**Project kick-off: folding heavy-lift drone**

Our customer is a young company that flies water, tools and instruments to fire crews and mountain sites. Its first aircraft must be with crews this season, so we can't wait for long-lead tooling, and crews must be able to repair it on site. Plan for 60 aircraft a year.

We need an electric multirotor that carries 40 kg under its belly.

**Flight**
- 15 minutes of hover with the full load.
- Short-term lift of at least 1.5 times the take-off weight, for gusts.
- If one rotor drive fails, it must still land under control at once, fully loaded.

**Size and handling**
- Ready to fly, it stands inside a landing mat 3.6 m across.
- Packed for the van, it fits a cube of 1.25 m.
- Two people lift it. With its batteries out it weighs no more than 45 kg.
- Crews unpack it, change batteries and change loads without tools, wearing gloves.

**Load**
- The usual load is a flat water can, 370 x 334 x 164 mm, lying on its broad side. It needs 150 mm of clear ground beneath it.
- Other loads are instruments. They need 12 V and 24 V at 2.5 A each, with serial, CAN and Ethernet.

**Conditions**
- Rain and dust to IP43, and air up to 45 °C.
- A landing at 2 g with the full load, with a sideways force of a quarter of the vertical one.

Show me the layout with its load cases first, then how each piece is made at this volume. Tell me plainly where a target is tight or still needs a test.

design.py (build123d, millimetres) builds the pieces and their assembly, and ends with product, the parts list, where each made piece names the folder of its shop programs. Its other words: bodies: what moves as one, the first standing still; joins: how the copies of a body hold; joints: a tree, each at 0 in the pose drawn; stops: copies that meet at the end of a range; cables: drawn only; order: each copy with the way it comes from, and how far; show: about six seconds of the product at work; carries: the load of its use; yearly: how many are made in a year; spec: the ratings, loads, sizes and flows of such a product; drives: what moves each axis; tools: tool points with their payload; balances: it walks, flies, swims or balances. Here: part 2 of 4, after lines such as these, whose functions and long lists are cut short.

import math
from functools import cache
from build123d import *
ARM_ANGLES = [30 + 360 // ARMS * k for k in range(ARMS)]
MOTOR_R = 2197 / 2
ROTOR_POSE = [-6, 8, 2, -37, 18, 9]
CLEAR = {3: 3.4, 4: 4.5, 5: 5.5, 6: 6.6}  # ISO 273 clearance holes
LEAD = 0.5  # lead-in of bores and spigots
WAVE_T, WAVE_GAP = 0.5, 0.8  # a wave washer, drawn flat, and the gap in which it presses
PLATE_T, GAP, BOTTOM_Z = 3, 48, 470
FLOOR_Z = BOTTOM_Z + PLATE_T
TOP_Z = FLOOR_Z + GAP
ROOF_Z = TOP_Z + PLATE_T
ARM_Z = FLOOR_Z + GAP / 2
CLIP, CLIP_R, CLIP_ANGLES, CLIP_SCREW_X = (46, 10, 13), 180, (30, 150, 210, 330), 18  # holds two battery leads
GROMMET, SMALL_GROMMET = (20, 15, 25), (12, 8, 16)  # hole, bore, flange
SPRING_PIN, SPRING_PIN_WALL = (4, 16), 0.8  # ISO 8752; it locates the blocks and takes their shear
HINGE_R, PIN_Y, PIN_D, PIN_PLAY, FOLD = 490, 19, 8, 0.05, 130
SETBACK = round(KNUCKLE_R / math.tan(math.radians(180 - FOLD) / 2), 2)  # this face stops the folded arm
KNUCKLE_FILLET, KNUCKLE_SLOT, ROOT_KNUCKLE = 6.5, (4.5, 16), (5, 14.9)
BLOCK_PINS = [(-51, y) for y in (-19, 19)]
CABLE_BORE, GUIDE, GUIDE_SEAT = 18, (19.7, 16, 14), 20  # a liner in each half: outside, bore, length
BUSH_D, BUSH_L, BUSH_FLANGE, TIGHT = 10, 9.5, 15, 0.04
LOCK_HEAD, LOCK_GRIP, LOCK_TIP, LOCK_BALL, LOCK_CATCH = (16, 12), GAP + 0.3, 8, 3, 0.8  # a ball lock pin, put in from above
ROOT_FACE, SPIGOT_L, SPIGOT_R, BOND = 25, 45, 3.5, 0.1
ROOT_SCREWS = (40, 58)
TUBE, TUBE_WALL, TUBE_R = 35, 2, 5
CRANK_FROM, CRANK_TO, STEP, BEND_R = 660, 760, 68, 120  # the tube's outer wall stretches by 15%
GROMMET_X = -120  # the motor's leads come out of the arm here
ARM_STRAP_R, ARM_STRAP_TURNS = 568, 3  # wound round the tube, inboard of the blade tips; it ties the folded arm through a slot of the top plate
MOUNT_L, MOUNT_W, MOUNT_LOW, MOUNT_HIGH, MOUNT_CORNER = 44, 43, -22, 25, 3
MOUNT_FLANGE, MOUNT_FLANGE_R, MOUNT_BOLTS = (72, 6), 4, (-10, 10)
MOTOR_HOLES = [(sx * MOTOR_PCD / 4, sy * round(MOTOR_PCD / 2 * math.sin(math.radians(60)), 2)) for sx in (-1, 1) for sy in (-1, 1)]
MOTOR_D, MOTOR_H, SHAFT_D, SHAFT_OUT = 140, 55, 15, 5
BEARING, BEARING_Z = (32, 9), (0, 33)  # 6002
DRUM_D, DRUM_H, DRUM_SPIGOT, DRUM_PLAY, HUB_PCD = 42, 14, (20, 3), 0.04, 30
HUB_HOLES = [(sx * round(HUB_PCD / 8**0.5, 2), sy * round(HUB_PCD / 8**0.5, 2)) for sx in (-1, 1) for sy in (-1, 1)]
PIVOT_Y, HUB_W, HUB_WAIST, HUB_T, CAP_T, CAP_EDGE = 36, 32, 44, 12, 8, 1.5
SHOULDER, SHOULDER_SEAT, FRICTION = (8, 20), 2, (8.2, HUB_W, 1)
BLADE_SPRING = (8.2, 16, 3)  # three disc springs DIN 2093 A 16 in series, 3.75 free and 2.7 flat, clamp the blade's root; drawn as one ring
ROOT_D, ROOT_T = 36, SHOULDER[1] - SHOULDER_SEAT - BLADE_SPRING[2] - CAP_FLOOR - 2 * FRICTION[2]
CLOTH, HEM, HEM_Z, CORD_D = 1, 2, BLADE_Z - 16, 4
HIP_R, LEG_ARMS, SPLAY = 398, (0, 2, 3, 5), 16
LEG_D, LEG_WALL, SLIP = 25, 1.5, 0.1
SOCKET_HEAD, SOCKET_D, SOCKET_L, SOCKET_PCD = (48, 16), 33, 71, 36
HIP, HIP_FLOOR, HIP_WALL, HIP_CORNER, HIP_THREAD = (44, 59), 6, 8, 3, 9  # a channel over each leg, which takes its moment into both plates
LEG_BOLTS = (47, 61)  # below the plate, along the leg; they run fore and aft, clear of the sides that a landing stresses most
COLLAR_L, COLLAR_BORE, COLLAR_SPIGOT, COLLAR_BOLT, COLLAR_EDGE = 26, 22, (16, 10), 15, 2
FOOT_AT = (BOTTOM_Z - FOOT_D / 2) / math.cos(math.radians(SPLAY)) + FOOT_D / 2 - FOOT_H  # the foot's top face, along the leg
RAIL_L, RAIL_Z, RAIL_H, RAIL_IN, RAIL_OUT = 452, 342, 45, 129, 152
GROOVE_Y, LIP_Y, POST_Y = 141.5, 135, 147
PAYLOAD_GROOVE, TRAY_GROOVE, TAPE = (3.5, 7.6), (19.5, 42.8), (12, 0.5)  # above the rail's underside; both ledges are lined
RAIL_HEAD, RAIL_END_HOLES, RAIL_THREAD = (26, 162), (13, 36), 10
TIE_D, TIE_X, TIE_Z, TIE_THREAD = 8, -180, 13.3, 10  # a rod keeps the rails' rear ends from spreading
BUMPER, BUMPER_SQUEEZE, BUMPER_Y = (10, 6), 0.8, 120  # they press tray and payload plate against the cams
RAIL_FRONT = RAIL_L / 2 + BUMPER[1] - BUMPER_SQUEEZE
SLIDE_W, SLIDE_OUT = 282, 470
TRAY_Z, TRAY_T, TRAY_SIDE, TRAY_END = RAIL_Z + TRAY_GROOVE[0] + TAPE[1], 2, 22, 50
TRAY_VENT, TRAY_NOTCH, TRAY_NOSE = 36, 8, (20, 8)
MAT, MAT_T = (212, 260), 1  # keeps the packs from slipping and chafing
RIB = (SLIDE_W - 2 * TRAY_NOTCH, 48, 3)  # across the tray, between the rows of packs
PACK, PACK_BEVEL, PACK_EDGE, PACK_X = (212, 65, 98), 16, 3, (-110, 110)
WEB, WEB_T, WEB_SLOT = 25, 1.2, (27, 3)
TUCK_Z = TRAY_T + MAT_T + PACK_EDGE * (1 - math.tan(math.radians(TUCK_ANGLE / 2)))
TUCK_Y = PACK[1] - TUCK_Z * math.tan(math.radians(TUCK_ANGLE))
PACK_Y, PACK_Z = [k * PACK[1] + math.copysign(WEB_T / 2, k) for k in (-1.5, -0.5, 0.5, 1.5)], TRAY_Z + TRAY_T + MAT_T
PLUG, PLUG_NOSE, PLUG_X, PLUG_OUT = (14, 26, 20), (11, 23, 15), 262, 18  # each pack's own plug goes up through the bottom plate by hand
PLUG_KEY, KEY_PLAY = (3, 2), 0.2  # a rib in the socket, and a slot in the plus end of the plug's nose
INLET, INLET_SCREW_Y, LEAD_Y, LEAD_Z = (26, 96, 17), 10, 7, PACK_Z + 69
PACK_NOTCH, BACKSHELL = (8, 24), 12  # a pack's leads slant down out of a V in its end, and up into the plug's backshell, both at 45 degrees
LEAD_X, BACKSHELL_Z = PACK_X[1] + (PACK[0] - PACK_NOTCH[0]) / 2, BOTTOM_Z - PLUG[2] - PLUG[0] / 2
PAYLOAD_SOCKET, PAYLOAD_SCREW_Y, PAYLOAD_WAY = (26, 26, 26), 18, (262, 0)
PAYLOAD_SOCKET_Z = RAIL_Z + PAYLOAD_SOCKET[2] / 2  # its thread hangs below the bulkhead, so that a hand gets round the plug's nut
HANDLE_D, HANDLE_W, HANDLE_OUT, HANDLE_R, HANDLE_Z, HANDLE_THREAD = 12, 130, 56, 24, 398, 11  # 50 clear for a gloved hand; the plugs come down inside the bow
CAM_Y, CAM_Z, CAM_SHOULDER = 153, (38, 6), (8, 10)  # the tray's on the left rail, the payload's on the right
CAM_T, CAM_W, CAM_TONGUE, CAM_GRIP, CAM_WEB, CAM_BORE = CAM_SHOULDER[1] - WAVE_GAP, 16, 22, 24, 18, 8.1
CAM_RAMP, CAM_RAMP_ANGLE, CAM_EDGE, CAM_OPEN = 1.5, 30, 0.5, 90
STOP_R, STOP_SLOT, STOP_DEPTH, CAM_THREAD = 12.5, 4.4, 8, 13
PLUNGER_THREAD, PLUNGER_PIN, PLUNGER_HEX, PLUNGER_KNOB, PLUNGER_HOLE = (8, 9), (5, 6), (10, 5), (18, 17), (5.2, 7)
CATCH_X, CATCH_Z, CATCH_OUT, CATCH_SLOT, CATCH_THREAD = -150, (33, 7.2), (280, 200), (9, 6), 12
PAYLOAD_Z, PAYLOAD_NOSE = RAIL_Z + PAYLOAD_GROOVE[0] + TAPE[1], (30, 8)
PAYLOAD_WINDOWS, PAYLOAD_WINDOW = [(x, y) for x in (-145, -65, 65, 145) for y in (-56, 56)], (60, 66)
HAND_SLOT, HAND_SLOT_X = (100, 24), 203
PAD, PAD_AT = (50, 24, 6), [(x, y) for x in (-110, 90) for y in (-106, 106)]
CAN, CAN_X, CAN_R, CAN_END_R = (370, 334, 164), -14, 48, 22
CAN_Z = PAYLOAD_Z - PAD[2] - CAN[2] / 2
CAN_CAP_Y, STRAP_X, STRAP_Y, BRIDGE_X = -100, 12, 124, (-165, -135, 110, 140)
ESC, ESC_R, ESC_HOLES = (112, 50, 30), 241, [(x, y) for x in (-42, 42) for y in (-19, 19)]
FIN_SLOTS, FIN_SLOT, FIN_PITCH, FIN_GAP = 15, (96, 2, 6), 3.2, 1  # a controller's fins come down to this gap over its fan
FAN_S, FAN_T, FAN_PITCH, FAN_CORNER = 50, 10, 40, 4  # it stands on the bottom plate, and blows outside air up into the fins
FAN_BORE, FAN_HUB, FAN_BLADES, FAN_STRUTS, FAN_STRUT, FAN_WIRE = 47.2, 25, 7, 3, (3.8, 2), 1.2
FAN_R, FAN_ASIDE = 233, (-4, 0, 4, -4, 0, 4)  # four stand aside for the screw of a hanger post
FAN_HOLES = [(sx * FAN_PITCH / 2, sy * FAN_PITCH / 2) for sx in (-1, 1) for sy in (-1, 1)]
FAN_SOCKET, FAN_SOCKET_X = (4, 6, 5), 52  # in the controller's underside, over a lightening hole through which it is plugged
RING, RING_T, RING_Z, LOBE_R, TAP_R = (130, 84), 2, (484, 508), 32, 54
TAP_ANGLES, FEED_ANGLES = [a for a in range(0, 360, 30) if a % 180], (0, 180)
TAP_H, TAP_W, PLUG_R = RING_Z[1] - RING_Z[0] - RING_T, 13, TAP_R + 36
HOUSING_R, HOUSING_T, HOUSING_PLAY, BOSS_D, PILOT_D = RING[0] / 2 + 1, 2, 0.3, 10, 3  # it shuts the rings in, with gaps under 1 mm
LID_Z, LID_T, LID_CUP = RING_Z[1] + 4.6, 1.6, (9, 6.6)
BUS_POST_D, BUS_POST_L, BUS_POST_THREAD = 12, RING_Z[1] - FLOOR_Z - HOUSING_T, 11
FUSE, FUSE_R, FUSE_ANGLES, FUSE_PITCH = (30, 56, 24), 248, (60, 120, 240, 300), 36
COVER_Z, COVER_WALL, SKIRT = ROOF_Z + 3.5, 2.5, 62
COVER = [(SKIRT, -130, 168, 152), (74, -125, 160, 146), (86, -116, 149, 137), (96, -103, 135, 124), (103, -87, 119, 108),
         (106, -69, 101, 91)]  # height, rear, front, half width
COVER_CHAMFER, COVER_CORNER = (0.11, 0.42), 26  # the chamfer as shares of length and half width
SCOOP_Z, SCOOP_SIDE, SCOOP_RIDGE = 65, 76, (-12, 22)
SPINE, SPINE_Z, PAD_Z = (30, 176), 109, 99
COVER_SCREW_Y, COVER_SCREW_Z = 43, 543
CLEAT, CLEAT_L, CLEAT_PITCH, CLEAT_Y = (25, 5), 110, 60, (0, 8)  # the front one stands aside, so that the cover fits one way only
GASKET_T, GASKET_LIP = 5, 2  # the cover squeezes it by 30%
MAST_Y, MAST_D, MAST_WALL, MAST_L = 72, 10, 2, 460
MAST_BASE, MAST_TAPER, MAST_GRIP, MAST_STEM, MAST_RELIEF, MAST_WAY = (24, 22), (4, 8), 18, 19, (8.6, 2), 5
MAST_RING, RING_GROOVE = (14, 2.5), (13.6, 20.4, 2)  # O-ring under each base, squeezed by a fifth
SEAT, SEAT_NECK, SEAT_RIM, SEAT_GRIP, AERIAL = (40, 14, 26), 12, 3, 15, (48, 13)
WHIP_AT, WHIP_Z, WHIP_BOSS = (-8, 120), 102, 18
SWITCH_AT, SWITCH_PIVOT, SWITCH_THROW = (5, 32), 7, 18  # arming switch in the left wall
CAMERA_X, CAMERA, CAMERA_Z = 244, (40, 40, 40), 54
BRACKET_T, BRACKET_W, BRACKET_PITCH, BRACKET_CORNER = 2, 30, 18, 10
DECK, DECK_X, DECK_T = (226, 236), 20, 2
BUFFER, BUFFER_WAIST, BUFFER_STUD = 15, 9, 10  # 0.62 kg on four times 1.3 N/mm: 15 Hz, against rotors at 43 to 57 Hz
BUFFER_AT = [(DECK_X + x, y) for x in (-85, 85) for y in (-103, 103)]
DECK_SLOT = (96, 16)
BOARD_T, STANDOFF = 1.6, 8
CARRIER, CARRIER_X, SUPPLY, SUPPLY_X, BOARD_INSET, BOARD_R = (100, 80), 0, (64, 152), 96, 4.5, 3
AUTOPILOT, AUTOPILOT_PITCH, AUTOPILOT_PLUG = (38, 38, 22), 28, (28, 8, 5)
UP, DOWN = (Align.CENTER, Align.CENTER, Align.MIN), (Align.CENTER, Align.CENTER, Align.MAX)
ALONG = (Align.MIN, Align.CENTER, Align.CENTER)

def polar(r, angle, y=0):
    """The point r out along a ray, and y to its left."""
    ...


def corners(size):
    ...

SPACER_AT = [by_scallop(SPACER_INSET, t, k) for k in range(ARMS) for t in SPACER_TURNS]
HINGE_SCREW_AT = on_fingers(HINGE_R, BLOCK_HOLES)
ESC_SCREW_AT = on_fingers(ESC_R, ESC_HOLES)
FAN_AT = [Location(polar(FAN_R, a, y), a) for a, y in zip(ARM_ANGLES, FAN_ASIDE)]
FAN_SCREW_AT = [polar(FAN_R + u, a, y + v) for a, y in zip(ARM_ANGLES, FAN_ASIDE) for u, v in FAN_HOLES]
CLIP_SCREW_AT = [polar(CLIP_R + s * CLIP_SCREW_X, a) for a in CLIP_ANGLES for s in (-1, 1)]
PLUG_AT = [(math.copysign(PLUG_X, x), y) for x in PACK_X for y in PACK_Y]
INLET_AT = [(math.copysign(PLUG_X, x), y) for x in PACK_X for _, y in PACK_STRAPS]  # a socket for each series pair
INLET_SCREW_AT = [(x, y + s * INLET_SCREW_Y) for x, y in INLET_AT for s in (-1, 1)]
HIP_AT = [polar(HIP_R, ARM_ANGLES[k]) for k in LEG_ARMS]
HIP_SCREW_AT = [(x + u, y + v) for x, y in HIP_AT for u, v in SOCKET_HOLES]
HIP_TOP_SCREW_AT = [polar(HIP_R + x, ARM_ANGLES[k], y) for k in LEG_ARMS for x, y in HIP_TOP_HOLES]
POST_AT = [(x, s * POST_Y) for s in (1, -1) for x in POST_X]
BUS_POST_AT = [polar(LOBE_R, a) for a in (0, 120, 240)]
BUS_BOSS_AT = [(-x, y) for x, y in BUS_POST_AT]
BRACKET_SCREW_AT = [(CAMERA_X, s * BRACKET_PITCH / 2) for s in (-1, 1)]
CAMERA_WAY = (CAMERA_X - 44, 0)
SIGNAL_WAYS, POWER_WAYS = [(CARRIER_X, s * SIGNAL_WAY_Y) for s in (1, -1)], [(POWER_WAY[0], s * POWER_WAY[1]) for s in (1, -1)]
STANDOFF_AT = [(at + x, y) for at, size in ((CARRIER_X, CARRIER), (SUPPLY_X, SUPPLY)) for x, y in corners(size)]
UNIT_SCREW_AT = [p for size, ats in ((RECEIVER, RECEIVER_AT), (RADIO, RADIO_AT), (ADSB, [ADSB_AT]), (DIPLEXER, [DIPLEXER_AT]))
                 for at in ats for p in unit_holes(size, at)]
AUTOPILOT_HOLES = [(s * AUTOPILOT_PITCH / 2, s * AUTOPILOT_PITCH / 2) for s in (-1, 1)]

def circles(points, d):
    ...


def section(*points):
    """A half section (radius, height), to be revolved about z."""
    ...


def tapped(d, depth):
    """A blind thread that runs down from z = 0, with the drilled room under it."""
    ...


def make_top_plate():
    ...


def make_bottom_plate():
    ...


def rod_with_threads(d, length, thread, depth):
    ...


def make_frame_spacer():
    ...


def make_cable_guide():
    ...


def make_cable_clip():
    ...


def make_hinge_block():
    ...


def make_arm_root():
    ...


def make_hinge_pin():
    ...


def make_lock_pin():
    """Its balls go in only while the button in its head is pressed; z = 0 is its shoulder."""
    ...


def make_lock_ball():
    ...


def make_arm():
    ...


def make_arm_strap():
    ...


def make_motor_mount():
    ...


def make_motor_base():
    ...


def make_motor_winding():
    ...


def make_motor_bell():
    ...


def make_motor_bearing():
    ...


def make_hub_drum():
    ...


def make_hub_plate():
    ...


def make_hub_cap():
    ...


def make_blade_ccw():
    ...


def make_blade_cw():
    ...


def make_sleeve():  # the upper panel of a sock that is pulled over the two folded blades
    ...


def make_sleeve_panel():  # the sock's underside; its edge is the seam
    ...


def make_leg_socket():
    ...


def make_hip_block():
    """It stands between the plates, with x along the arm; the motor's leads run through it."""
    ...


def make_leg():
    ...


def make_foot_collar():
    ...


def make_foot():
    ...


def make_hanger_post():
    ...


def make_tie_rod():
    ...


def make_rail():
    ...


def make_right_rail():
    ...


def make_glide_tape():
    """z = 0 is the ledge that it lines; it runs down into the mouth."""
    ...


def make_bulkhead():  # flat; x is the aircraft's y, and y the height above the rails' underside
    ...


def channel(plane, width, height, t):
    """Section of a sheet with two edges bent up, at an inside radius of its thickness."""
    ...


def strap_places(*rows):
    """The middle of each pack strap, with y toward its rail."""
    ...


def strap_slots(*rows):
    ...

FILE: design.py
def tray_floor_holes():
    with BuildSketch() as s:
        add(strap_slots(*PACK_X))
        add(circles([(x + u, y) for x in PACK_X for u in (-60, 60) for y in PACK_Y], TRAY_VENT))
    return s.sketch


def tray_end_holes():  # x runs along the wall, and y is the height above the tray's underside
    return circles([(s * HANDLE_W / 2, HANDLE_Z - TRAY_Z) for s in (-1, 1)], CLEAR[5])


def tray_side_holes():
    """The left flange's two slots for the catch, and its noses; the tray goes in either way round."""
    end, (run, drop) = RAIL_L / 2 - TRAY_NOTCH, TRAY_NOSE
    with BuildSketch() as s:
        with Locations(*[(CATCH_X + x, RAIL_Z + CATCH_Z[0] - TRAY_Z) for x in (0, CATCH_OUT[0])]):
            SlotOverall(*CATCH_SLOT)
        for way in (1, -1):
            Polygon(*[(way * (end - run), TRAY_SIDE), (way * end, TRAY_SIDE - drop), (way * end, TRAY_SIDE)][::way], align=None)
    return s.sketch


def make_tray():
    with BuildPart() as p:
        extrude(channel(Plane.XZ, RAIL_L, TRAY_END, TRAY_T), SLIDE_W / 2 - TRAY_NOTCH, both=True)
        extrude(channel(Plane.YZ, SLIDE_W, TRAY_SIDE, TRAY_T), RAIL_L / 2 - TRAY_NOTCH, both=True)
        extrude(tray_floor_holes(), TRAY_T, mode=Mode.SUBTRACT)
        extrude(Plane.YZ * tray_end_holes(), RAIL_L, both=True, mode=Mode.SUBTRACT)
        for turn in (0, 180):
            extrude(Rot(0, 0, turn) * (Plane.XZ.offset(-SLIDE_W / 2) * tray_side_holes()), TRAY_T, both=True, mode=Mode.SUBTRACT)
    return p.part


def make_tray_rib():  # flat; it stands on y = 0
    with BuildPart() as p:
        with BuildSketch() as s:
            Rectangle(RIB[0], RIB[1], align=(Align.CENTER, Align.MIN))
            fillet(s.vertices().group_by(Axis.Y)[-1], 20)
        extrude(amount=RIB[2])
    return p.part


def make_tray_mat():
    with BuildPart() as p:
        with BuildSketch():
            RectangleRounded(*MAT, 5)
            add(strap_slots(0), mode=Mode.SUBTRACT)
        extrude(amount=MAT_T)
    return p.part


def make_tray_handle():
    w = HANDLE_W / 2
    with BuildPart() as p:
        with BuildLine() as bow:
            FilletPolyline((0, -w), (-HANDLE_OUT, -w), (-HANDLE_OUT, w), (0, w), radius=HANDLE_R)
        with BuildSketch(Plane.YZ):
            with Locations((-w, 0)):
                Circle(HANDLE_D / 2)
        sweep(path=bow.wire())
        with Locations(*[Location((0, y, 0), (0, 90, 0)) for y in (-w, w)]):
            add(tapped(5, HANDLE_THREAD), mode=Mode.SUBTRACT)
    return p.part


def cam_outline():
    """The grip lies along x, and the tongue along y."""
    with BuildSketch() as s:
        for length, angle in ((CAM_GRIP, 0), (CAM_TONGUE, 90)):
            with Locations(polar(length / 2, angle)):
                SlotCenterToCenter(length, CAM_W, rotation=angle)
        with BuildSketch(mode=Mode.ADD):
            Circle(CAM_WEB)
            Rectangle(CAM_WEB, CAM_WEB, align=Align.MIN, mode=Mode.INTERSECT)
        fillet([v for v in s.vertices() if abs(math.hypot(v.X, v.Y) - CAM_WEB) < 0.01 and min(v.X, v.Y) > 1], 4)
    return s.sketch


def cam_slot():
    """The stop pin meets its ends, a quarter turn apart."""
    play = math.degrees((STOP_SLOT - SPRING_PIN[0]) / 2 / STOP_R) / 2
    with BuildSketch() as s:
        SlotArc(Edge.make_circle(STOP_R, start_angle=play, end_angle=CAM_OPEN - play), STOP_SLOT)
    return s.sketch


def make_cam():
    """Its ramp rides up behind the tray or the payload plate, and pushes that home against the bumpers."""
    with BuildPart() as p:
        extrude(cam_outline(), CAM_T)
        underside = p.faces().sort_by(Axis.Z)[0]
        chamfer(underside.edges(), CAM_RAMP / math.tan(math.radians(CAM_RAMP_ANGLE)), CAM_RAMP, reference=underside)
        chamfer(p.edges().group_by(Axis.Z)[-1], CAM_EDGE)
        Hole(CAM_BORE / 2)
        extrude(cam_slot(), CAM_T, mode=Mode.SUBTRACT)
        with Locations((CAM_GRIP, 0)):
            Hole(PLUNGER_THREAD[0] / 2)
    return p.part


def make_plunger_body():
    """z = 0 is the underside of its hexagon."""
    (d, length), (flats, height) = PLUNGER_THREAD, PLUNGER_HEX
    with BuildPart() as p:
        Cylinder(d / 2, length, align=DOWN)
        chamfer(p.edges().group_by(Axis.Z)[0], 0.6)
        with BuildSketch():
            RegularPolygon(flats / 2, 6, major_radius=False)
        extrude(amount=height)
        Hole(PLUNGER_PIN[0] / 2 + 0.03)
    return p.part


def make_plunger():
    r, end, low = PLUNGER_PIN[0] / 2, -PLUNGER_THREAD[1] - PLUNGER_PIN[1], PLUNGER_HEX[1] + 0.3
    knob, top = PLUNGER_KNOB[0] / 2, low + PLUNGER_KNOB[1]
    with BuildPart() as p:
        revolve(section((0, end), (r - LEAD, end), (r, end + LEAD), (r, low), (0.6 * knob, low), (0.6 * knob, top - 10), (knob, top - 6), (knob, top), (0, top)), Axis.Z)
        fillet(p.edges().filter_by(GeomType.CIRCLE).sort_by(Axis.Z)[-1], 3)
    return p.part


def make_payload_plate():
    x, y, (run, side) = RAIL_L / 2, SLIDE_W / 2, PAYLOAD_NOSE
    with BuildPart() as p:
        with BuildSketch() as s:
            Polygon((-x, -y), (x - run, -y), (x, side - y), (x, y - side), (x - run, y), (-x, y), align=None)
            fillet(s.vertices(), 3)
            with Locations(*[(CATCH_X + out, -y) for out in (0, CATCH_OUT[1])]):
                RectangleRounded(CATCH_SLOT[0], 2 * CATCH_SLOT[1], 1, mode=Mode.SUBTRACT)
            with Locations((-HAND_SLOT_X, 0), (HAND_SLOT_X, 0)):
                SlotOverall(*HAND_SLOT, rotation=90, mode=Mode.SUBTRACT)
            with Locations(*PAYLOAD_WINDOWS):
                RectangleRounded(*PAYLOAD_WINDOW, 12, mode=Mode.SUBTRACT)
            with Locations((STRAP_X, -STRAP_Y), (STRAP_X, STRAP_Y), *[Location((x, 0), 90) for x in BRIDGE_X]):
                RectangleRounded(*WEB_SLOT, 1, mode=Mode.SUBTRACT)
        extrude(amount=PLATE_T)
    return p.part


def make_payload_pad():
    with BuildPart() as p:
        with BuildSketch():
            RectangleRounded(PAD[0], PAD[1], 5)
        extrude(amount=-PAD[2])
    return p.part


def make_battery_pack():
    (length, width, height), (deep, wide) = PACK, PACK_NOTCH
    with BuildPart() as p:
        Box(length, width, height, align=UP)
        chamfer(p.edges().filter_by(Axis.Y).group_by(Axis.Z)[-1], PACK_BEVEL)
        fillet(p.faces().sort_by(Axis.Y)[0].edges() + p.faces().sort_by(Axis.Y)[-1].edges(), PACK_EDGE)
        with BuildSketch(Plane.XZ):
            with Locations((length / 2, LEAD_Z - PACK_Z - deep / 2)):
                RegularPolygon(deep, 4)
        extrude(amount=wide / 2, both=True, mode=Mode.SUBTRACT)
    return p.part


def webbing(plane, inside, turns=1):
    with BuildPart() as p:
        with BuildSketch(plane):
            offset(inside, turns * WEB_T)
            add(inside, mode=Mode.SUBTRACT)
        extrude(amount=WEB / 2, both=True)
    return p.part


def make_pack_strap():
    side, top = PACK[1], PACK_Z + PACK[2] - TRAY_Z
    with BuildSketch() as inside:
        Polygon((-side, 0), (TUCK_Y, 0), (side, TUCK_Z), (side, top), (-side, top), align=None)
        fillet(inside.vertices().sort_by(Axis.Y)[2:], PACK_EDGE)
    return webbing(Plane.YZ, inside.sketch)


def make_battery_plug():
    """z = 0 is its shoulder, which meets the socket. Its latch lies inside, and lets go when the ribbed sleeve is pulled."""
    with BuildPart() as p:
        with BuildSketch():
            RectangleRounded(PLUG[0], PLUG[1], 3)
        extrude(amount=-PLUG[2] - PLATE_T - BACKSHELL)
        split(bisect_by=Plane((0, 0, BACKSHELL_Z - FLOOR_Z), z_dir=(1, 0, 1)))
        with Locations((0, 0, -PLUG[2] / 2 - PLATE_T - 2)):
            with GridLocations(PLUG[0], 1, 2, 1), Locations((0, 0, -4), (0, 0, 0), (0, 0, 4)):
                Box(1.2, PLUG[1], 2, mode=Mode.SUBTRACT)
        with BuildSketch():
            RectangleRounded(PLUG_NOSE[0] + TIGHT, PLUG_NOSE[1], 2)
        extrude(amount=PLUG_NOSE[2] - PLATE_T)
        chamfer(p.faces().sort_by(Axis.Z)[-1].edges(), 1.2)
        with Locations((0, PLUG_NOSE[1] / 2, 0)):
            Box(PLUG_KEY[0] + 2 * KEY_PLAY, 2 * (PLUG_KEY[1] + KEY_PLAY), PLUG_NOSE[2], align=UP, mode=Mode.SUBTRACT)
    return p.part


def make_battery_socket():
    with BuildPart() as p:
        with BuildSketch():
            RectangleRounded(INLET[0], INLET[1], 3)
        extrude(amount=INLET[2])
        with BuildSketch():
            with Locations((0, -PACK[1] / 2), (0, PACK[1] / 2)):
                RectangleRounded(PLUG_NOSE[0], PLUG_NOSE[1] + 0.2, 2)
                with Locations((0, PLUG_NOSE[1] / 2)):
                    Rectangle(PLUG_KEY[0], 2 * PLUG_KEY[1], mode=Mode.SUBTRACT)
        extrude(amount=PLUG_NOSE[2] - PLATE_T + LEAD, mode=Mode.SUBTRACT)
        extrude(circles([(0, s * INLET_SCREW_Y) for s in (-1, 1)], 4), 7, mode=Mode.SUBTRACT)
    return p.part


def make_payload_socket():
    with BuildPart() as p:
        Box(*PAYLOAD_SOCKET, align=ALONG)
        with BuildSketch(Plane.YZ):
            SlotCenterToCenter(2 * PAYLOAD_SCREW_Y, 9)
            add(circles([(s * PAYLOAD_SCREW_Y, 0) for s in (-1, 1)], CLEAR[3]), mode=Mode.SUBTRACT)
        extrude(amount=3)
        with Locations((PAYLOAD_SOCKET[0] / 2, 0, -PAYLOAD_SOCKET[2] / 2)):  # M23 x 1 mouth, facing the load
            Cylinder(23 / 2, 12, align=DOWN)
            Cylinder(10, 12, align=DOWN, mode=Mode.SUBTRACT)
            Cylinder(8, 10, align=DOWN)
    return p.part


# ---- The load: a bought water can, lying flat, and its straps
def can_body(wall):
    with BuildPart() as p:
        with BuildSketch(Plane.YZ):
            RectangleRounded(CAN[1] - 2 * wall, CAN[2] - 2 * wall, CAN_R - wall)
        extrude(amount=CAN[0] / 2 - wall, both=True)
        fillet(p.faces().sort_by(Axis.X)[0].edges() + p.faces().sort_by(Axis.X)[-1].edges(), CAN_END_R - wall)
        with BuildSketch():  # hand hole
            with Locations((CAN[0] / 2 - 46, 76)):
                SlotOverall(96 + 2 * wall, 32 + 2 * wall, rotation=90)
        extrude(amount=CAN[2], both=True, mode=Mode.SUBTRACT)
        with Locations(Location((CAN[0] / 2 - 30, CAN_CAP_Y, 0), (0, 90, 0))):
            Cylinder(48 - wall, 78 + wall, align=UP)
    return p.part

def can_profile(grow):
    with BuildSketch() as s:
        RectangleRounded(CAN[0] + 2 * grow, CAN[2] + 2 * grow, CAN_END_R + grow)
    return s.sketch


def make_can():
    with BuildPart() as p:
        add(can_body(0))
        add(can_body(4), mode=Mode.SUBTRACT)
        with BuildSketch(Plane.XZ):  # channel for the long strap
            add(can_profile(2))
            add(can_profile(-WEB_T), mode=Mode.SUBTRACT)
        extrude(amount=WEB / 2 + 1, both=True, mode=Mode.SUBTRACT)
        with BuildSketch(Plane.YZ.offset(-CAN[0] / 2)):  # feet and pinch seam
            add(circles([(y, z) for y in (-112, 112) for z in (-32, 32)], 48))
            with Locations((-80, 0), (80, 0)):
                SlotOverall(124, 5)
        extrude(amount=3, both=True)
        for side in (-1, 1):  # label panels
            with BuildSketch(Plane.XZ.offset(side * CAN[1] / 2)):
                with Locations((-40, 22), (108, 22)):
                    RectangleRounded(88, 40, 6)
            extrude(amount=2.5, both=True, mode=Mode.SUBTRACT)
    return p.part


def make_can_cap():
    with BuildPart() as p:
        revolve(section((48, 0), (53, 0), (53, 36), (49, 40), (22, 42), (22, 52), (15, 54), (17, 56), (17, 82), (14, 85), (0, 85), (0, 34), (48, 34)), Axis.Z)
        with Locations((0, 0, 18)):
            with PolarLocations(54, 8, 22.5):
                Box(7, 7, 36)
    return p.part


def make_cross_strap():
    with BuildSketch() as inside:
        RectangleRounded(CAN[1], CAN[2], CAN_R)
        Rectangle(2 * STRAP_Y - WEB_T, PAYLOAD_Z + PLATE_T - CAN_Z, align=(Align.CENTER, Align.MIN))
    return webbing(Plane.YZ, inside.sketch)


def make_long_strap():
    with BuildSketch() as inside:
        add(can_profile(-WEB_T))
        for a, b in (BRIDGE_X[:2], BRIDGE_X[2:]):
            with Locations(((a + b) / 2 - CAN_X, 0)):
                Rectangle(b - a - WEB_T, PAYLOAD_Z + PLATE_T - CAN_Z, align=(Align.CENTER, Align.MIN))
    return webbing(Plane.XZ, inside.sketch)


# ---- Power distribution
def make_bus_ring():
    with BuildPart() as p:
        with BuildSketch() as s:
            Circle(RING[0] / 2)
            Circle(RING[1] / 2, mode=Mode.SUBTRACT)
            with PolarLocations(LOBE_R + 8, 3):
                SlotCenterToCenter(16, 14)
            add(circles(BUS_POST_AT, CLEAR[4]), mode=Mode.SUBTRACT)
            with PolarLocations(TAP_R, 12):
                Circle(4.6 / 2, mode=Mode.SUBTRACT)
        extrude(amount=RING_T)
    return p.part


def make_bus_post():
    return rod_with_threads(BUS_POST_D, BUS_POST_L, 4, BUS_POST_THREAD)


def make_bus_housing():
    """A cup on the bottom plate, with a slot for each socket and three bosses under the minus ring."""
    with BuildPart() as p:
        Cylinder(HOUSING_R + HOUSING_T, RING_Z[1] - FLOOR_Z, align=UP)
        with Locations((0, 0, HOUSING_T)):
            Cylinder(HOUSING_R, GAP, align=UP, mode=Mode.SUBTRACT)
        with Locations((0, 0, RING_Z[0] + RING_T - HOUSING_PLAY - FLOOR_Z)):
            with PolarLocations(HOUSING_R, len(TAP_ANGLES) + len(FEED_ANGLES)):
                Box(BOSS_D, TAP_W + 2 * HOUSING_PLAY, GAP, align=UP, mode=Mode.SUBTRACT)
        for points, top in ((BUS_BOSS_AT, RING_Z[0]), ([(0, 0)], LID_Z - LID_CUP[1])):
            extrude(circles(points, BOSS_D), top - FLOOR_Z)
            with Locations(*[(x, y, top - FLOOR_Z) for x, y in points]):
                Hole(PILOT_D / 2, 9)
        extrude(circles(BUS_POST_AT, CLEAR[4]), HOUSING_T, mode=Mode.SUBTRACT)
    return p.part


def make_bus_lid():
    """z = 0 is its underside. Its skirt shuts the housing, and its rim stands behind the plugs, so that none can back out."""
    (bore, depth), skirt, rim = LID_CUP, RING_Z[1] + HOUSING_PLAY - LID_Z, PLUG_R + HOUSING_PLAY
    cup, hole, edge = bore / 2 + HOUSING_T, CLEAR[4] / 2, rim + HOUSING_T
    with BuildPart() as p:
        revolve(section((hole, -depth), (cup, -depth), (cup, 0), (HOUSING_R, 0), (HOUSING_R, skirt), (HOUSING_R + HOUSING_T, skirt), (HOUSING_R + HOUSING_T, 0), (rim, 0),
                        (rim, -depth), (edge, -depth), (edge, LID_T), (bore / 2, LID_T), (bore / 2, HOUSING_T - depth), (hole, HOUSING_T - depth)), Axis.Z)
    return p.part


def make_bus_socket():
    with BuildPart() as p:
        with Locations((-6, 0, 0)):
            Box(24, TAP_W, TAP_H, align=ALONG)
        Cylinder(4.5 / 2, TAP_H + 2 * RING_T + 2)
        with Locations((8, 0, 0)):
            Box(10, 10, 19, align=ALONG, mode=Mode.SUBTRACT)
    return p.part


def make_bus_plug():
    with BuildPart() as p:
        with Locations((8, 0, 0)):
            Box(10, 10 + TIGHT, 19, align=ALONG)
        with Locations((18, 0, 0)):
            Box(18, TAP_W, TAP_H, align=ALONG)
        chamfer(p.faces().sort_by(Axis.X)[0].edges(), 1)
    return p.part


def make_fuse():
    with BuildPart() as p:
        Box(*FUSE, align=UP)
        fillet(p.edges().filter_by(Axis.Y).group_by(Axis.Z)[-1], 6)
        extrude(circles([(0, s * FUSE_PITCH / 2) for s in (-1, 1)], 4), 7, mode=Mode.SUBTRACT)
    return p.part


def make_speed_controller():
    """It hangs under the top plate, fins down; they are deeper over the fan."""
    with BuildPart() as p:
        with BuildSketch():
            RectangleRounded(ESC[0], ESC[1], 4)
        extrude(amount=-ESC[2])
        with Locations((FAN_R - ESC_R, 0)):
            Box(FAN_S, ESC[1], GAP - FAN_T - FIN_GAP, align=DOWN)
        with Locations((0, 0, FIN_SLOT[2] - ESC[2])):
            with GridLocations(1, FIN_PITCH, 1, FIN_SLOTS):
                Box(*FIN_SLOT[:2], GAP, align=DOWN, mode=Mode.SUBTRACT)
        with Locations((FAN_SOCKET_X, 0, -ESC[2])):
            Box(*FAN_SOCKET, align=UP, mode=Mode.SUBTRACT)
        extrude(circles(ESC_HOLES, 4), -7, mode=Mode.SUBTRACT)
    return p.part


def make_fan_frame():
    """z = 0 is its outlet face, with the struts; the air flows toward -z, and the leads leave along +x."""
    width, depth = FAN_STRUT
    with BuildPart() as p:
        with BuildSketch():
            RectangleRounded(FAN_S, FAN_S, FAN_CORNER)
            Circle(FAN_BORE / 2, mode=Mode.SUBTRACT)
            add(circles(FAN_HOLES, 4), mode=Mode.SUBTRACT)
        extrude(amount=FAN_T)
        with BuildSketch():
            Circle(FAN_HUB / 2)
            with PolarLocations(FAN_S / 4, FAN_STRUTS):
                Rectangle(FAN_S / 2 - 1, width)
        extrude(amount=depth)
        with Locations((FAN_HUB / 2, 0, FAN_WIRE / 2)):  # the leads' channel
            Box(FAN_S, 2 * FAN_WIRE + 0.1, FAN_WIRE + 0.1, align=ALONG, mode=Mode.SUBTRACT)
    return p.part


def make_fan_rotor():
    low, high, tip = FAN_STRUT[1] + 0.4, FAN_T - 0.5, FAN_BORE / 2 - 0.7
    with BuildPart() as vane:
        for r, lean in ((FAN_HUB / 2 - 2, 48), (tip + 2, 28)):
            c, s = math.cos(math.radians(lean)), math.sin(math.radians(lean))
            half = 0.47 * (high - low - 0.8) / s
            with BuildSketch(Plane((r, 0, (low + high) / 2), (0, c, s), (1, 0, 0))):
                with BuildLine():
                    ThreePointArc((-half, 0), (0, 0.14 * half + 0.8), (half, 0))
                    ThreePointArc((half, 0), (0, 0.14 * half), (-half, 0))
                make_face()
        loft()
        Cylinder(tip, high, align=UP, mode=Mode.INTERSECT)
    with BuildPart() as p:
        with Locations((0, 0, low)):
            Cylinder(FAN_HUB / 2, high - low, align=UP)
        fillet(p.edges().group_by(Axis.Z)[-1], 1)
        with PolarLocations(0, FAN_BLADES):
            add(vane.part)
    return p.part


# ---- Cover
def cover_plan(rear, front, half):
    cx, cy = COVER_CHAMFER[0] * (front - rear), COVER_CHAMFER[1] * half
    with BuildSketch() as s:
        Polygon((rear, cy - half), (rear + cx, -half), (front - cx, -half), (front, cy - half), (front, half - cy), (front - cx, half), (rear + cx, half),
                (rear, half - cy), align=None)
        fillet(s.vertices(), COVER_CORNER * half / COVER[0][3])
    return s.sketch


def cover_body(wall):
    """The cover's outside, or the room in it."""
    rows = [(z - wall * k / (len(COVER) - 1), rear + wall, front - wall, half - wall) for k, (z, rear, front, half) in enumerate(COVER)]
    _, rear, front, half = COVER[0]
    with BuildPart() as p:
        add(Solid.make_loft([(Pos(0, 0, z) * cover_plan(*plan)).wire() for z, *plan in rows]))
        extrude(Pos(0, 0, SKIRT) * cover_plan(*rows[0][1:]), SKIRT + wall, dir=(0, 0, -1))
        for side in (-1, 1):  # a scoop in each corner of the roof
            for end, ridge in zip((rear, front), SCOOP_RIDGE):
                a, b = Vector(end, side * SCOOP_SIDE), Vector(ridge, side * half)
                out = (b - a).normalized().cross(Vector(0, 0, side * math.copysign(1, end)))
                at = (a + b) / 2 - out * wall + Vector(0, 0, SCOOP_Z - wall)
                with BuildSketch(Plane(at, x_dir=out, z_dir=out.cross(Vector(0, 0, 1)))):
                    Polygon((0, 0), (90, 0), (90, 60), (-14, 60), align=None)
                extrude(amount=110, both=True, mode=Mode.SUBTRACT)
    return p.part


def make_cover():
    masts = [(0, -MAST_Y), (0, MAST_Y)]
    with BuildPart() as p:
        add(cover_body(0))
        add(cover_body(COVER_WALL), mode=Mode.SUBTRACT)
        with BuildSketch(Plane.XY.offset(PAD_Z)):  # the spine that carries the masts
            SlotOverall(SPINE[1], SPINE[0], rotation=90)
        extrude(amount=SPINE_Z - PAD_Z)
        with Locations((*WHIP_AT, WHIP_Z)):
            Cylinder(9, WHIP_BOSS, align=DOWN)
        extrude(circles(masts, 10.4), SPINE_Z, mode=Mode.SUBTRACT)
        with BuildSketch(Plane.XY.offset(SPINE_Z)):
            add(circles(masts, RING_GROOVE[1]))
            add(circles(masts, RING_GROOVE[0]), mode=Mode.SUBTRACT)
        extrude(amount=-RING_GROOVE[2], mode=Mode.SUBTRACT)
        extrude(circles([WHIP_AT], CLEAR[6]), SPINE_Z, mode=Mode.SUBTRACT)
        for y, way in zip(CLEAT_Y, (-1, 1)):
            extrude(Plane.YZ * circles([(y + s * COVER_SCREW_Y, COVER_SCREW_Z - COVER_Z) for s in (-1, 1)], CLEAR[4]), 200, dir=(way, 0, 0), mode=Mode.SUBTRACT)
        extrude(Plane.XZ * circles([SWITCH_AT], 6.4), 200, dir=(0, 1, 0), mode=Mode.SUBTRACT)
    return p.part


def make_cover_gasket():
    _, rear, front, half = COVER[0]
    with BuildPart() as p:
        with BuildSketch():
            add(cover_plan(rear, front, half))
            offset(amount=GASKET_LIP)
            offset(cover_plan(rear, front, half), -COVER_WALL, mode=Mode.SUBTRACT)
        extrude(amount=GASKET_T)
    return p.part


def make_cover_cleat():
    leg, t = CLEAT
    with BuildPart() as p:
        with BuildSketch(Plane.XZ):
            Polygon((0, 0), (leg, 0), (leg, t), (t, t), (t, leg), (0, leg), align=None)
        extrude(amount=CLEAT_L / 2, both=True)
        extrude(circles([((leg + t) / 2, s * CLEAT_PITCH / 2) for s in (-1, 1)], 4), t, mode=Mode.SUBTRACT)
        extrude(Plane.YZ * circles([(s * COVER_SCREW_Y, COVER_SCREW_Z - ROOF_Z) for s in (-1, 1)], 4), t, mode=Mode.SUBTRACT)
    return p.part


def make_mast_base():
    (d, h), (neck, w), bore, way = MAST_BASE, MAST_RELIEF, (MAST_D + SLIP) / 2, MAST_WAY / 2
    with BuildPart() as p:
        revolve(section((way, -MAST_STEM), (4.2, -MAST_STEM), (5, 0.8 - MAST_STEM), (5, -w), (neck / 2, -w), (neck / 2, 0), (d / 2, 0), (d / 2, h - MAST_TAPER[1]),
                        (d / 2 - MAST_TAPER[0], h), (bore + LEAD, h), (bore, h - LEAD), (bore, h - MAST_GRIP), (way, h - MAST_GRIP)), Axis.Z)
    return p.part


def make_mast():
    with BuildPart() as p:
        Cylinder(MAST_D / 2, MAST_L, align=UP)
        Hole(MAST_D / 2 - MAST_WALL)
    return p.part


def make_aerial_seat():
    (d, neck, h), bore = SEAT, (MAST_D + SLIP) / 2
    with BuildPart() as p:
        revolve(section((bore + LEAD, 0), (neck / 2, 0), (neck / 2, SEAT_NECK), (d / 2, h - SEAT_RIM), (d / 2, h), (4, h), (4, SEAT_GRIP), (bore, SEAT_GRIP), (bore, LEAD)), Axis.Z)
    return p.part


def make_satellite_aerial():
    d, h = AERIAL
    with BuildPart() as p:
        Cylinder(d / 2, h, align=UP)
        fillet(p.edges().sort_by(Axis.Z)[-1], 6)
        Cylinder(4, 9, align=DOWN)
    return p.part


def make_radio_aerial():
    with BuildPart() as p:
        revolve(section((0, -25), (3, -25), (3, 0), (6, 0), (6, 10), (2.5, 14), (2.5, 64), (0, 64)), Axis.Z)
        with Locations((0, 18, 64)):
            Cylinder(3, 52, rotation=(90, 0, 0))
    return p.part


def make_arming_switch():
    """z = 0 lies behind the panel."""
    with BuildPart() as p:
        Box(13, 8, 10, align=DOWN)
        Cylinder(3, 9, align=UP)
        with Locations((0, 0, 9)):
            Hole(2.2, 4.5)
        with Locations((-4.7, 0, -10), (0, 0, -10)):
            Box(0.8, 2, 4, align=DOWN)
    return p.part


def make_arming_lever():
    with BuildPart() as p:
        Sphere(2.15)
        Cone(0.9, 1.2, 11, align=UP)
        with Locations((0, 0, 6)):  # the sleeve is pulled out before the lever will move
            Cylinder(2.4, 8, align=UP)
    return p.part


def make_camera_bracket():
    with BuildPart() as p:
        extrude(channel(Plane.YZ, CAMERA[1] + 2 * BRACKET_T, CAMERA_Z + BRACKET_W / 2, BRACKET_T), BRACKET_W / 2, both=True)
        fillet(p.edges().filter_by(Axis.Y).group_by(Axis.Z)[-1], BRACKET_CORNER)
        extrude(circles([(0, y) for _, y in BRACKET_SCREW_AT], CLEAR[3]), BRACKET_T, mode=Mode.SUBTRACT)
        extrude(Plane.XZ * circles([(0, CAMERA_Z)], CLEAR[3]), CAMERA[1], both=True, mode=Mode.SUBTRACT)
    return p.part


def make_camera():
    with BuildPart() as p:
        Box(*CAMERA)
        fillet(p.edges().filter_by(Axis.Y), 8)
        with Locations(Rot(0, 90, 0)):
            Cylinder(12, CAMERA[0] / 2 + 14, align=UP)
        with Locations(*[Location((0, s * CAMERA[1] / 2, 0), (-s * 90, 0, 0)) for s in (-1, 1)]):
            Hole(3 / 2, 7)
    return p.part


# ---- Avionics
def make_avionics_deck():
    with BuildPart() as p:
        with BuildSketch():
            with Locations((DECK_X, 0)):
                RectangleRounded(*DECK, 16)
            with Locations(*SIGNAL_WAYS):
                SlotOverall(*DECK_SLOT, mode=Mode.SUBTRACT)
            add(circles(POWER_WAYS, GROMMET[0]), mode=Mode.SUBTRACT)
            with Locations((SUPPLY_X, 0)):
                RectangleRounded(36, 100, 8, mode=Mode.SUBTRACT)
            with Locations((CARRIER_X, 0)):
                RectangleRounded(70, 50, 8, mode=Mode.SUBTRACT)
            add(circles(BUFFER_AT, CLEAR[4]), mode=Mode.SUBTRACT)
            add(circles(STANDOFF_AT + UNIT_SCREW_AT, CLEAR[3]), mode=Mode.SUBTRACT)
        extrude(amount=DECK_T)
    return p.part


def board(size, more_holes=()):
    with BuildPart() as p:
        with BuildSketch():
            RectangleRounded(*size, BOARD_R)
            add(circles([*corners(size), *more_holes], 3.2), mode=Mode.SUBTRACT)
        extrude(amount=BOARD_T)
    return p.part


def make_carrier_board():
    return board(CARRIER, AUTOPILOT_HOLES)


def make_supply_board():
    return board(SUPPLY)


def boxed_unit(size, holes):
    with BuildPart() as p:
        with BuildSketch():
            RectangleRounded(size[0], size[1], 3)
        extrude(amount=size[2])
        chamfer(p.faces().sort_by(Axis.Z)[-1].edges(), 1)
        extrude(circles(holes, 3), 6, mode=Mode.SUBTRACT)
    return p.part


def make_flight_controller():
    with BuildPart() as p:
        add(boxed_unit(AUTOPILOT, AUTOPILOT_HOLES))
        Box(*AUTOPILOT_PLUG, align=UP, mode=Mode.SUBTRACT)  # it plugs onto the carrier board's socket
    return p.part


def make_buffer():
    r, waist = BUFFER / 2, BUFFER_WAIST / 2
    with BuildPart() as p:
        revolve(section((0, 0), (r, 0), (r, 2), (waist, BUFFER / 3), (waist, 2 * BUFFER / 3), (r, BUFFER - 2), (r, BUFFER), (0, BUFFER)), Axis.Z)
        with Locations((0, 0, BUFFER / 2)):
            Cylinder(4 / 2, BUFFER + 2 * BUFFER_STUD)
    return p.part


# ---- Standard parts
def headed(d, length, head, socket):
    """A screw whose head has the half section given, with its hexagon socket."""
    top = head[-1][1]
    with BuildPart() as p:
        revolve(section((0, -length), (0.38 * d, -length), (d / 2, 0.12 * d - length), (d / 2, 0), *head, (0, top)), Axis.Z)
        with BuildSketch(Plane.XY.offset(top)):
            RegularPolygon(socket / 2, 6, major_radius=False)
        extrude(amount=-0.55 * top, mode=Mode.SUBTRACT)
    return p.part


@cache
def make_button_screw(d, length):  # ISO 7380
    head, k, socket = {3: (5.7, 1.65, 2), 4: (7.6, 2.2, 2.5), 5: (9.5, 2.75, 3)}[d]
    return headed(d, length, [(head / 2, 0), (head / 2, 0.15 * k), (0.4 * head, 0.62 * k), (0.23 * head, k)], socket)


@cache
def make_cap_screw(d, length):  # ISO 4762
    head, socket = {4: (7, 3), 5: (8.5, 4)}[d]
    return headed(d, length, [(head / 2, 0), (head / 2, 0.9 * d), (0.45 * head, d)], socket)


def make_tapping_screw(d, length):
    head, k = {2.9: (5.5, 2.4), 3.9: (7.4, 3.2)}[d]
    with BuildPart() as p:
        revolve(section((0, -length), (0.1 * d, -length), (d / 2, 0.8 * d - length), (d / 2, 0), (head / 2, 0), (head / 2, 0.6 * k), (head / 3, k), (0, k)), Axis.Z)
        with Locations((0, 0, k)):
            with PolarLocations(0, 2, 0, 180):
                Box(d, d / 4, k, mode=Mode.SUBTRACT)
    return p.part


def make_spring_pin():  # one end lies on z = 0, and its slot faces -x
    d, length = SPRING_PIN
    with BuildPart() as p:
        Cylinder(d / 2, length, align=DOWN)
        chamfer(p.edges().filter_by(GeomType.CIRCLE), 0.75, SPRING_PIN_WALL / 2)
        Hole(d / 2 - SPRING_PIN_WALL)
        Box(d, 0.48, length, align=(Align.MAX, Align.CENTER, Align.MAX), mode=Mode.SUBTRACT)
    return p.part


def make_bumper():
    d, height = BUMPER
    with BuildPart() as p:
        Cone(0.42 * d, d / 2, height, align=DOWN)
    return p.part


def make_shoulder_screw(d, length, thread, tail, head, k):  # ISO 7379; z = 0 is the shoulder's end
    with BuildPart() as p:
        revolve(section((0, -tail), (thread / 2 - 0.6, -tail), (thread / 2, 0.6 - tail), (thread / 2, -2), (0.38 * thread, -2), (0.38 * thread, 0), (d / 2 - 0.02, 0),
                        (d / 2 - 0.02, length), (head / 2, length), (head / 2, length + k - 0.5), (head / 2 - 0.5, length + k), (0, length + k)), Axis.Z)
        with BuildSketch(Plane.XY.offset(length + k)):
            RegularPolygon(d / 4, 6, major_radius=False)
        extrude(amount=-0.55 * k, mode=Mode.SUBTRACT)
    return p.part


def hexagon(d, flats, height, crown=0):
    """A nut or a standoff; a lock nut has a crown."""
    with BuildPart() as p:
        with BuildSketch():
            RegularPolygon(flats / 2, 6, major_radius=False)
        extrude(amount=height)
        Cylinder(0.47 * flats, height + crown, align=UP)
        Hole(d / 2)
    return p.part


@cache
def make_lock_nut(d):  # ISO 10511
    return hexagon(d, *{3: (5.5, 2.4, 1.6), 4: (7, 3.2, 1.8), 5: (8, 4.7, 1.5), 6: (10, 5.2, 1.8)}[d])


def make_washer(bore, d, t):
    with BuildPart() as p:
        Cylinder(d / 2, t, align=UP)
        Hole(bore / 2)
    return p.part


def make_bush():
    r, bore = (BUSH_D + TIGHT) / 2, PIN_D / 2
    with BuildPart() as p:
        revolve(section((bore, 1), (BUSH_FLANGE / 2 - 1, 1), (BUSH_FLANGE / 2, 0.4), (BUSH_FLANGE / 2, 0), (r, 0), (r, 1.8 - BUSH_L), (r - 0.4, 1 - BUSH_L), (bore, 1 - BUSH_L)), Axis.Z)
    return p.part


def make_grommet(hole, bore, flange, t):
    r, lip = hole / 2, flange / 2
    with BuildPart() as p:
        revolve(section((bore / 2, 2), (lip, 2), (lip, 0), (r, 0), (r, -t), (lip, -t), (lip, -t - 2), (bore / 2, -t - 2)), Axis.Z)
        fillet([e for e in p.edges().filter_by(GeomType.CIRCLE) if e.radius > r + 1], 0.8)
    return p.part


def make_o_ring(bore, cord):
    with BuildPart() as p:
        Torus((bore + cord) / 2, cord / 2)
    return p.part


# ---- Where the copies stand
FLIP, TO_X, TO_Y = Rot(180, 0, 0), Rot(0, 90, 0), Rot(-90, 0, 0)  # z turned to -z, +x, +y
FROM_X, FROM_Y = Rot(0, -90, 0), Rot(90, 0, 0)  # z turned to -x, -y
RAYS = [Rot(0, 0, a) for a in ARM_ANGLES]
HINGES = [ray * Pos(HINGE_R, 0, ARM_Z) for ray in RAYS]
TIPS = [ray * Pos(MOTOR_R, 0, ARM_Z + STEP) for ray in RAYS]
MOTORS = [tip * Pos(0, 0, MOUNT_HIGH) for tip in TIPS]
ROTORS = [motor * Rot(0, 0, 180 + pose) for motor, pose in zip(MOTORS, ROTOR_POSE)]
HUBS = [rotor * Pos(0, 0, MOTOR_H) for rotor in ROTORS]
PIVOTS = [hub * Pos(0, s * PIVOT_Y, DRUM_H + HUB_T) for hub in HUBS for s in (1, -1)]
BLADES = [pivot * Pos(0, 0, FRICTION[2] + ROOT_T / 2) for pivot in PIVOTS]
LEGS = [Pos(x, y, BOTTOM_Z) * Rot(0, 0, 0 if y > 0 else 180) * Rot(SPLAY, 0, 0) for x, y in HIP_AT]
FEET = [leg * Pos(0, 0, -FOOT_AT) for leg in LEGS]
LOCKS = [hinge * Pos(0, -PIN_Y, GAP / 2) for hinge in HINGES]
BALL_AT = [(s * ((PIN_D - PIN_PLAY - LOCK_BALL) / 2 + LOCK_CATCH), 0, -LOCK_GRIP - LOCK_BALL / 2) for s in (1, -1)]
TAPS, FEEDS = ([Rot(0, 0, a) * Pos(TAP_R, 0, RING_Z[1] - TAP_H / 2) for a in angles] for angles in (TAP_ANGLES, FEED_ANGLES))
FANS = [place * Pos(0, 0, FLOOR_Z + FAN_T) * FLIP for place in FAN_AT]
CAMS = [Plane((-RAIL_L / 2, s * CAM_Y, RAIL_Z + z), x_dir=(0, 0, -s), z_dir=(-1, 0, 0)).location for s, z in zip((1, -1), CAM_Z)]
PLUNGERS = [cam * Pos(CAM_GRIP, 0, CAM_T) for cam in CAMS] + [Pos(CATCH_X, s * RAIL_OUT, RAIL_Z + z) * way for s, z, way in zip((1, -1), CATCH_Z, (TO_Y, FROM_Y))]
MASTS = [Pos(0, y, COVER_Z + SPINE_Z) for y in (MAST_Y, -MAST_Y)]
MAST_TOP = MAST_BASE[1] - MAST_GRIP + MAST_L
SWITCH = Pos(SWITCH_AT[0], COVER[0][3] - COVER_WALL, COVER_Z + SWITCH_AT[1]) * TO_Y
FACE_X = RAIL_FRONT + PLATE_T  # the bulkhead's front


def at(points, z, turn=Location()):
    return [Pos(x, y, z) * turn for x, y in points]


def by_row(points, z):
    """Places of packs, plugs and sockets: the rear row is the front one turned about."""
    return [Pos(x, y, z) * Rot(0, 0, 180 if x < 0 else 0) for x, y in points]


def placed(part, places, *inside):
    """Copies of a part at each place, or at each spot inside each place."""
    return [place * spot * part for place in places for spot in inside or [Location()]]


if __name__ == "__main__":
    m3x6, m4x10, m5x10, spring_pin = make_button_screw(3, 6), make_button_screw(4, 10), make_button_screw(5, 10), make_spring_pin()
    assembly = Compound(children=[
        Pos(0, 0, BOTTOM_Z) * make_bottom_plate(),  # Bottom plate-1
        Pos(0, 0, TOP_Z) * make_top_plate(),  # Top plate-1
        Pos(*CAMERA_WAY, ROOF_Z) * make_grommet(*SMALL_GROMMET, PLATE_T),  # Plate grommet-1
        *placed(make_grommet(*GROMMET, PLATE_T), [Pos(*PAYLOAD_WAY, FLOOR_Z), *at(SIGNAL_WAYS + POWER_WAYS, ROOF_Z)]),  # Harness grommet
        *placed(make_frame_spacer(), at(SPACER_AT, FLOOR_Z)),  # Frame spacer
        *placed(m4x10, at(SPACER_AT, BOTTOM_Z, FLIP) + at(SPACER_AT, ROOF_Z)),  # Spacer screw
        *placed(make_hinge_block(), HINGES),  # Hinge block
        *placed(m5x10, at(HINGE_SCREW_AT, BOTTOM_Z, FLIP) + at(HINGE_SCREW_AT, ROOF_Z)),  # Hinge screw
        *placed(spring_pin, [Pos(0, 0, z) * ray * Pos(HINGE_R + x, y) * turn for z, turn in ((BOTTOM_Z, FLIP), (ROOF_Z, Location())) for ray in RAYS for x, y in BLOCK_PINS]),  # Block pin
        *placed(make_cable_guide(), HINGES, *[Pos(s * (SETBACK + GUIDE[2] / 2), 0, 0) * TO_X for s in (-1, 1)]),  # Cable guide
        *placed(make_cable_clip(), [Rot(0, 0, a) for a in CLIP_ANGLES], Pos(CLIP_R, 0, FLOOR_Z)),  # Cable clip
        *placed(make_tapping_screw(2.9, 9.5), at(CLIP_SCREW_AT, BOTTOM_Z, FLIP)),  # Clip screw
        *placed(make_speed_controller(), RAYS, Pos(ESC_R, 0, TOP_Z)),  # Speed controller
        *placed(make_button_screw(4, 8), at(ESC_SCREW_AT, ROOF_Z)),  # Controller screw
        *placed(make_fan_frame(), FANS),  # Fan frame
        *placed(make_fan_rotor(), FANS),  # Fan rotor
        *placed(m4x10, at(FAN_SCREW_AT, BOTTOM_Z, FLIP)),  # Fan screw
        *placed(make_hinge_pin(), HINGES, Pos(0, PIN_Y, GAP / 2)),  # Hinge pin
        *placed(make_washer(6.4, 12, 1.6), HINGES, Pos(0, PIN_Y, -GAP / 2) * FLIP),  # Hinge washer
        *placed(make_lock_nut(6), HINGES, Pos(0, PIN_Y, -GAP / 2 - 1.6) * FLIP),  # Hinge nut
        *placed(make_lock_pin(), LOCKS),  # Lock pin
        *placed(make_lock_ball(), LOCKS, *[Pos(p) for p in BALL_AT]),  # Lock ball
        *placed(make_arm_root(), HINGES),  # Arm root
        *placed(make_bush(), HINGES, Pos(0, PIN_Y, ROOT_KNUCKLE[1]), Pos(0, PIN_Y, -ROOT_KNUCKLE[1]) * FLIP),  # Hinge bush
        *placed(make_arm(), HINGES, Pos(ROOT_FACE, 0, 0)),  # Arm

        *placed(make_button_screw(4, 8), HINGES, *at([(x, 0) for x in ROOT_SCREWS], -TUBE / 2, FLIP)),  # Root screw
        *placed(make_arm_strap(), HINGES, Pos(ARM_STRAP_R - HINGE_R, 0, 0)),  # Arm strap
        *placed(make_grommet(*GROMMET, TUBE_WALL), TIPS, Pos(GROMMET_X, 0, TUBE / 2)),  # Grommet
        *placed(make_motor_mount(), TIPS),  # Motor mount
        *placed(make_button_screw(5, 50), TIPS, *at([(x, -MOUNT_W / 2) for x in MOUNT_BOLTS], 0, FROM_Y)),  # Mount bolt
        *placed(make_lock_nut(5), TIPS, *at([(x, MOUNT_W / 2) for x in MOUNT_BOLTS], 0, TO_Y)),  # Mount nut
        *placed(make_button_screw(5, 6), TIPS, Pos(MOUNT_L / 2, 0, 0) * TO_X),  # Port screw
        *placed(make_motor_base(), MOTORS),  # Motor base
        *placed(make_motor_winding(), MOTORS),  # Motor winding
        *placed(make_motor_bearing(), MOTORS, *[Pos(0, 0, z) for z in BEARING_Z]),  # Motor bearing
        *placed(make_motor_bell(), ROTORS),  # Motor bell
        *placed(make_cap_screw(5, 12), MOTORS, *at(MOTOR_HOLES, -MOUNT_FLANGE[1], FLIP)),  # Motor screw
        *placed(make_hub_drum(), HUBS),  # Hub drum
        *placed(make_hub_plate(), HUBS, Pos(0, 0, DRUM_H)),  # Hub plate
        *placed(make_cap_screw(4, 35), HUBS, *at(HUB_HOLES, DRUM_H + HUB_T)),  # Hub screw
        *placed(make_washer(*FRICTION), PIVOTS, Pos(0, 0, 0), Pos(0, 0, FRICTION[2] + ROOT_T)),  # Friction washer
        *placed(make_blade_ccw(), [b for k, b in enumerate(BLADES) if k % 4 < 2]),  # Blade CCW
        *placed(make_blade_cw(), [b for k, b in enumerate(BLADES) if k % 4 > 1]),  # Blade CW
        *placed(make_hub_cap(), HUBS, Pos(0, 0, DRUM_H + HUB_T + 2 * FRICTION[2] + ROOT_T)),  # Hub cap
        *placed(make_washer(*BLADE_SPRING), PIVOTS, Pos(0, 0, SHOULDER[1] - SHOULDER_SEAT - BLADE_SPRING[2])),  # Blade spring
        *placed(make_shoulder_screw(*SHOULDER, 6, 11, 13, 5.5), PIVOTS, Pos(0, 0, -SHOULDER_SEAT)),  # Blade screw
        *placed(make_sleeve(), HUBS, Pos(0, 0, HEM_Z)),  # Sleeve
        *placed(make_sleeve_panel(), HUBS, Pos(0, 0, HEM_Z)),  # Sleeve panel
        *placed(make_leg_socket(), LEGS),  # Leg socket
        *placed(make_hip_block(), [RAYS[k] for k in LEG_ARMS], Pos(HIP_R, 0, FLOOR_Z)),  # Hip block
        *placed(make_button_screw(4, 16), at(HIP_SCREW_AT, FLOOR_Z + HIP_FLOOR)),  # Socket screw
        *placed(spring_pin, at(HIP_AT, FLOOR_Z + HIP_FLOOR)),  # Hip pin
        *placed(m4x10, at(HIP_TOP_SCREW_AT, ROOF_Z)),  # Hip screw
        *placed(make_leg(), LEGS, Pos(0, 0, -SOCKET_HEAD[1])),  # Leg
        *placed(make_button_screw(4, 40), LEGS, *[Pos(SOCKET_D / 2, 0, -z) * TO_X for z in (*LEG_BOLTS, FOOT_AT - COLLAR_BOLT)]),  # Leg bolt
        *placed(make_lock_nut(4), LEGS, *[Pos(-SOCKET_D / 2, 0, -z) * FROM_X for z in (*LEG_BOLTS, FOOT_AT - COLLAR_BOLT)]),  # Leg nut
        *placed(make_foot_collar(), FEET),  # Foot collar
        *placed(make_foot(), FEET),  # Foot
        *placed(make_hanger_post(), at(POST_AT, RAIL_Z + RAIL_H)),  # Hanger post
        *placed(make_button_screw(5, 12), at(POST_AT, FLOOR_Z)),  # Post screw
        Pos(0, POST_Y, RAIL_Z) * make_rail(),  # Rail-1
        Pos(0, -POST_Y, RAIL_Z) * make_right_rail(),  # Right rail-1
        *placed(make_glide_tape(), [Pos(0, s * (RAIL_IN + TAPE[0] / 2), RAIL_Z + z) for s in (1, -1) for z, _ in (TRAY_GROOVE, PAYLOAD_GROOVE)]),  # Glide tape
        *placed(make_button_screw(5, 55), at(POST_AT, RAIL_Z, FLIP)),  # Rail screw
        Pos(TIE_X, -RAIL_IN, RAIL_Z + TIE_Z) * TO_Y * make_tie_rod(),  # Tie rod-1
        *placed(make_button_screw(4, 30), [Pos(TIE_X, s * RAIL_OUT, RAIL_Z + TIE_Z) * way for s, way in ((1, TO_Y), (-1, FROM_Y))]),  # Tie screw
        Pos(RAIL_FRONT, 0, RAIL_Z) * Plane.YZ.location * make_bulkhead(),  # Bulkhead-1
        *placed(m4x10, [Pos(FACE_X, s * POST_Y, RAIL_Z + z) * TO_X for s in (1, -1) for z in RAIL_END_HOLES]),  # Bulkhead screw
        *placed(make_bumper(), [Pos(RAIL_FRONT, s * BUMPER_Y, z) * TO_X for z in (TRAY_Z + TRAY_SIDE / 2, PAYLOAD_Z + PLATE_T / 2) for s in (1, -1)]),  # Bumper
        *placed(make_battery_socket(), by_row(INLET_AT, FLOOR_Z)),  # Battery socket
        *placed(make_button_screw(4, 8), at(INLET_SCREW_AT, BOTTOM_Z, FLIP)),  # Battery socket screw
        Pos(FACE_X, 0, PAYLOAD_SOCKET_Z) * make_payload_socket(),  # Payload socket-1
        *placed(m3x6, at([(FACE_X + 3, s * PAYLOAD_SCREW_Y) for s in (-1, 1)], PAYLOAD_SOCKET_Z, TO_X)),  # Payload socket screw
        *placed(make_cam(), CAMS),  # Cam
        *placed(make_washer(8.4, 16, WAVE_T), CAMS, Pos(0, 0, CAM_T + (WAVE_GAP - WAVE_T) / 2)),  # Cam spring
        *placed(make_shoulder_screw(*CAM_SHOULDER, 6, 11, 13, 5.5), CAMS),  # Cam screw
        *placed(spring_pin, CAMS, Pos(STOP_R, 0, SPRING_PIN[1] - STOP_DEPTH)),  # Stop pin
        *placed(make_plunger_body(), PLUNGERS),  # Plunger body
        *placed(make_plunger(), PLUNGERS),  # Plunger
        Pos(0, 0, TRAY_Z) * make_tray(),  # Tray-1
        Pos(-RIB[2] / 2, 0, TRAY_Z + TRAY_T) * Plane.YZ.location * make_tray_rib(),  # Tray rib-1
        *placed(make_tray_mat(), at([(x, 0) for x in PACK_X], TRAY_Z + TRAY_T)),  # Tray mat
        *placed(make_tray_handle(), [Location(), Rot(0, 0, 180)], Pos(-RAIL_L / 2, 0, HANDLE_Z)),  # Tray handle
        *placed(make_button_screw(5, 12), [Location(), Rot(0, 0, 180)], *at([(TRAY_T - RAIL_L / 2, s * HANDLE_W / 2) for s in (-1, 1)], HANDLE_Z, TO_X)),  # Handle screw
        *placed(make_battery_plug(), by_row(PLUG_AT, FLOOR_Z)),  # Battery plug
        *placed(make_battery_pack(), by_row([(x, y) for x in PACK_X for y in PACK_Y], PACK_Z)),  # Battery pack
        *placed(make_pack_strap(), strap_places(*PACK_X), Pos(0, 0, TRAY_Z)),  # Pack strap
        Pos(0, 0, PAYLOAD_Z) * make_payload_plate(),  # Payload plate-1
        *placed(make_payload_pad(), at(PAD_AT, PAYLOAD_Z)),  # Payload pad
        Pos(CAN_X, 0, CAN_Z) * make_can(),  # Can-1
        Pos(CAN_X + CAN[0] / 2 + 14, CAN_CAP_Y, CAN_Z) * TO_X * make_can_cap(),  # Can cap-1
        Pos(CAN_X, 0, CAN_Z) * make_long_strap(),  # Long strap-1
        Pos(STRAP_X, 0, CAN_Z) * make_cross_strap(),  # Cross strap-1
        Pos(0, 0, FLOOR_Z) * make_bus_housing(),  # Bus housing-1
        Pos(0, 0, LID_Z) * make_bus_lid(),  # Bus lid-1
        *placed(make_tapping_screw(3.9, 9.5), [*at(BUS_BOSS_AT, RING_Z[0] + RING_T), Pos(0, 0, LID_Z - LID_CUP[1] + HOUSING_T)]),  # Housing screw
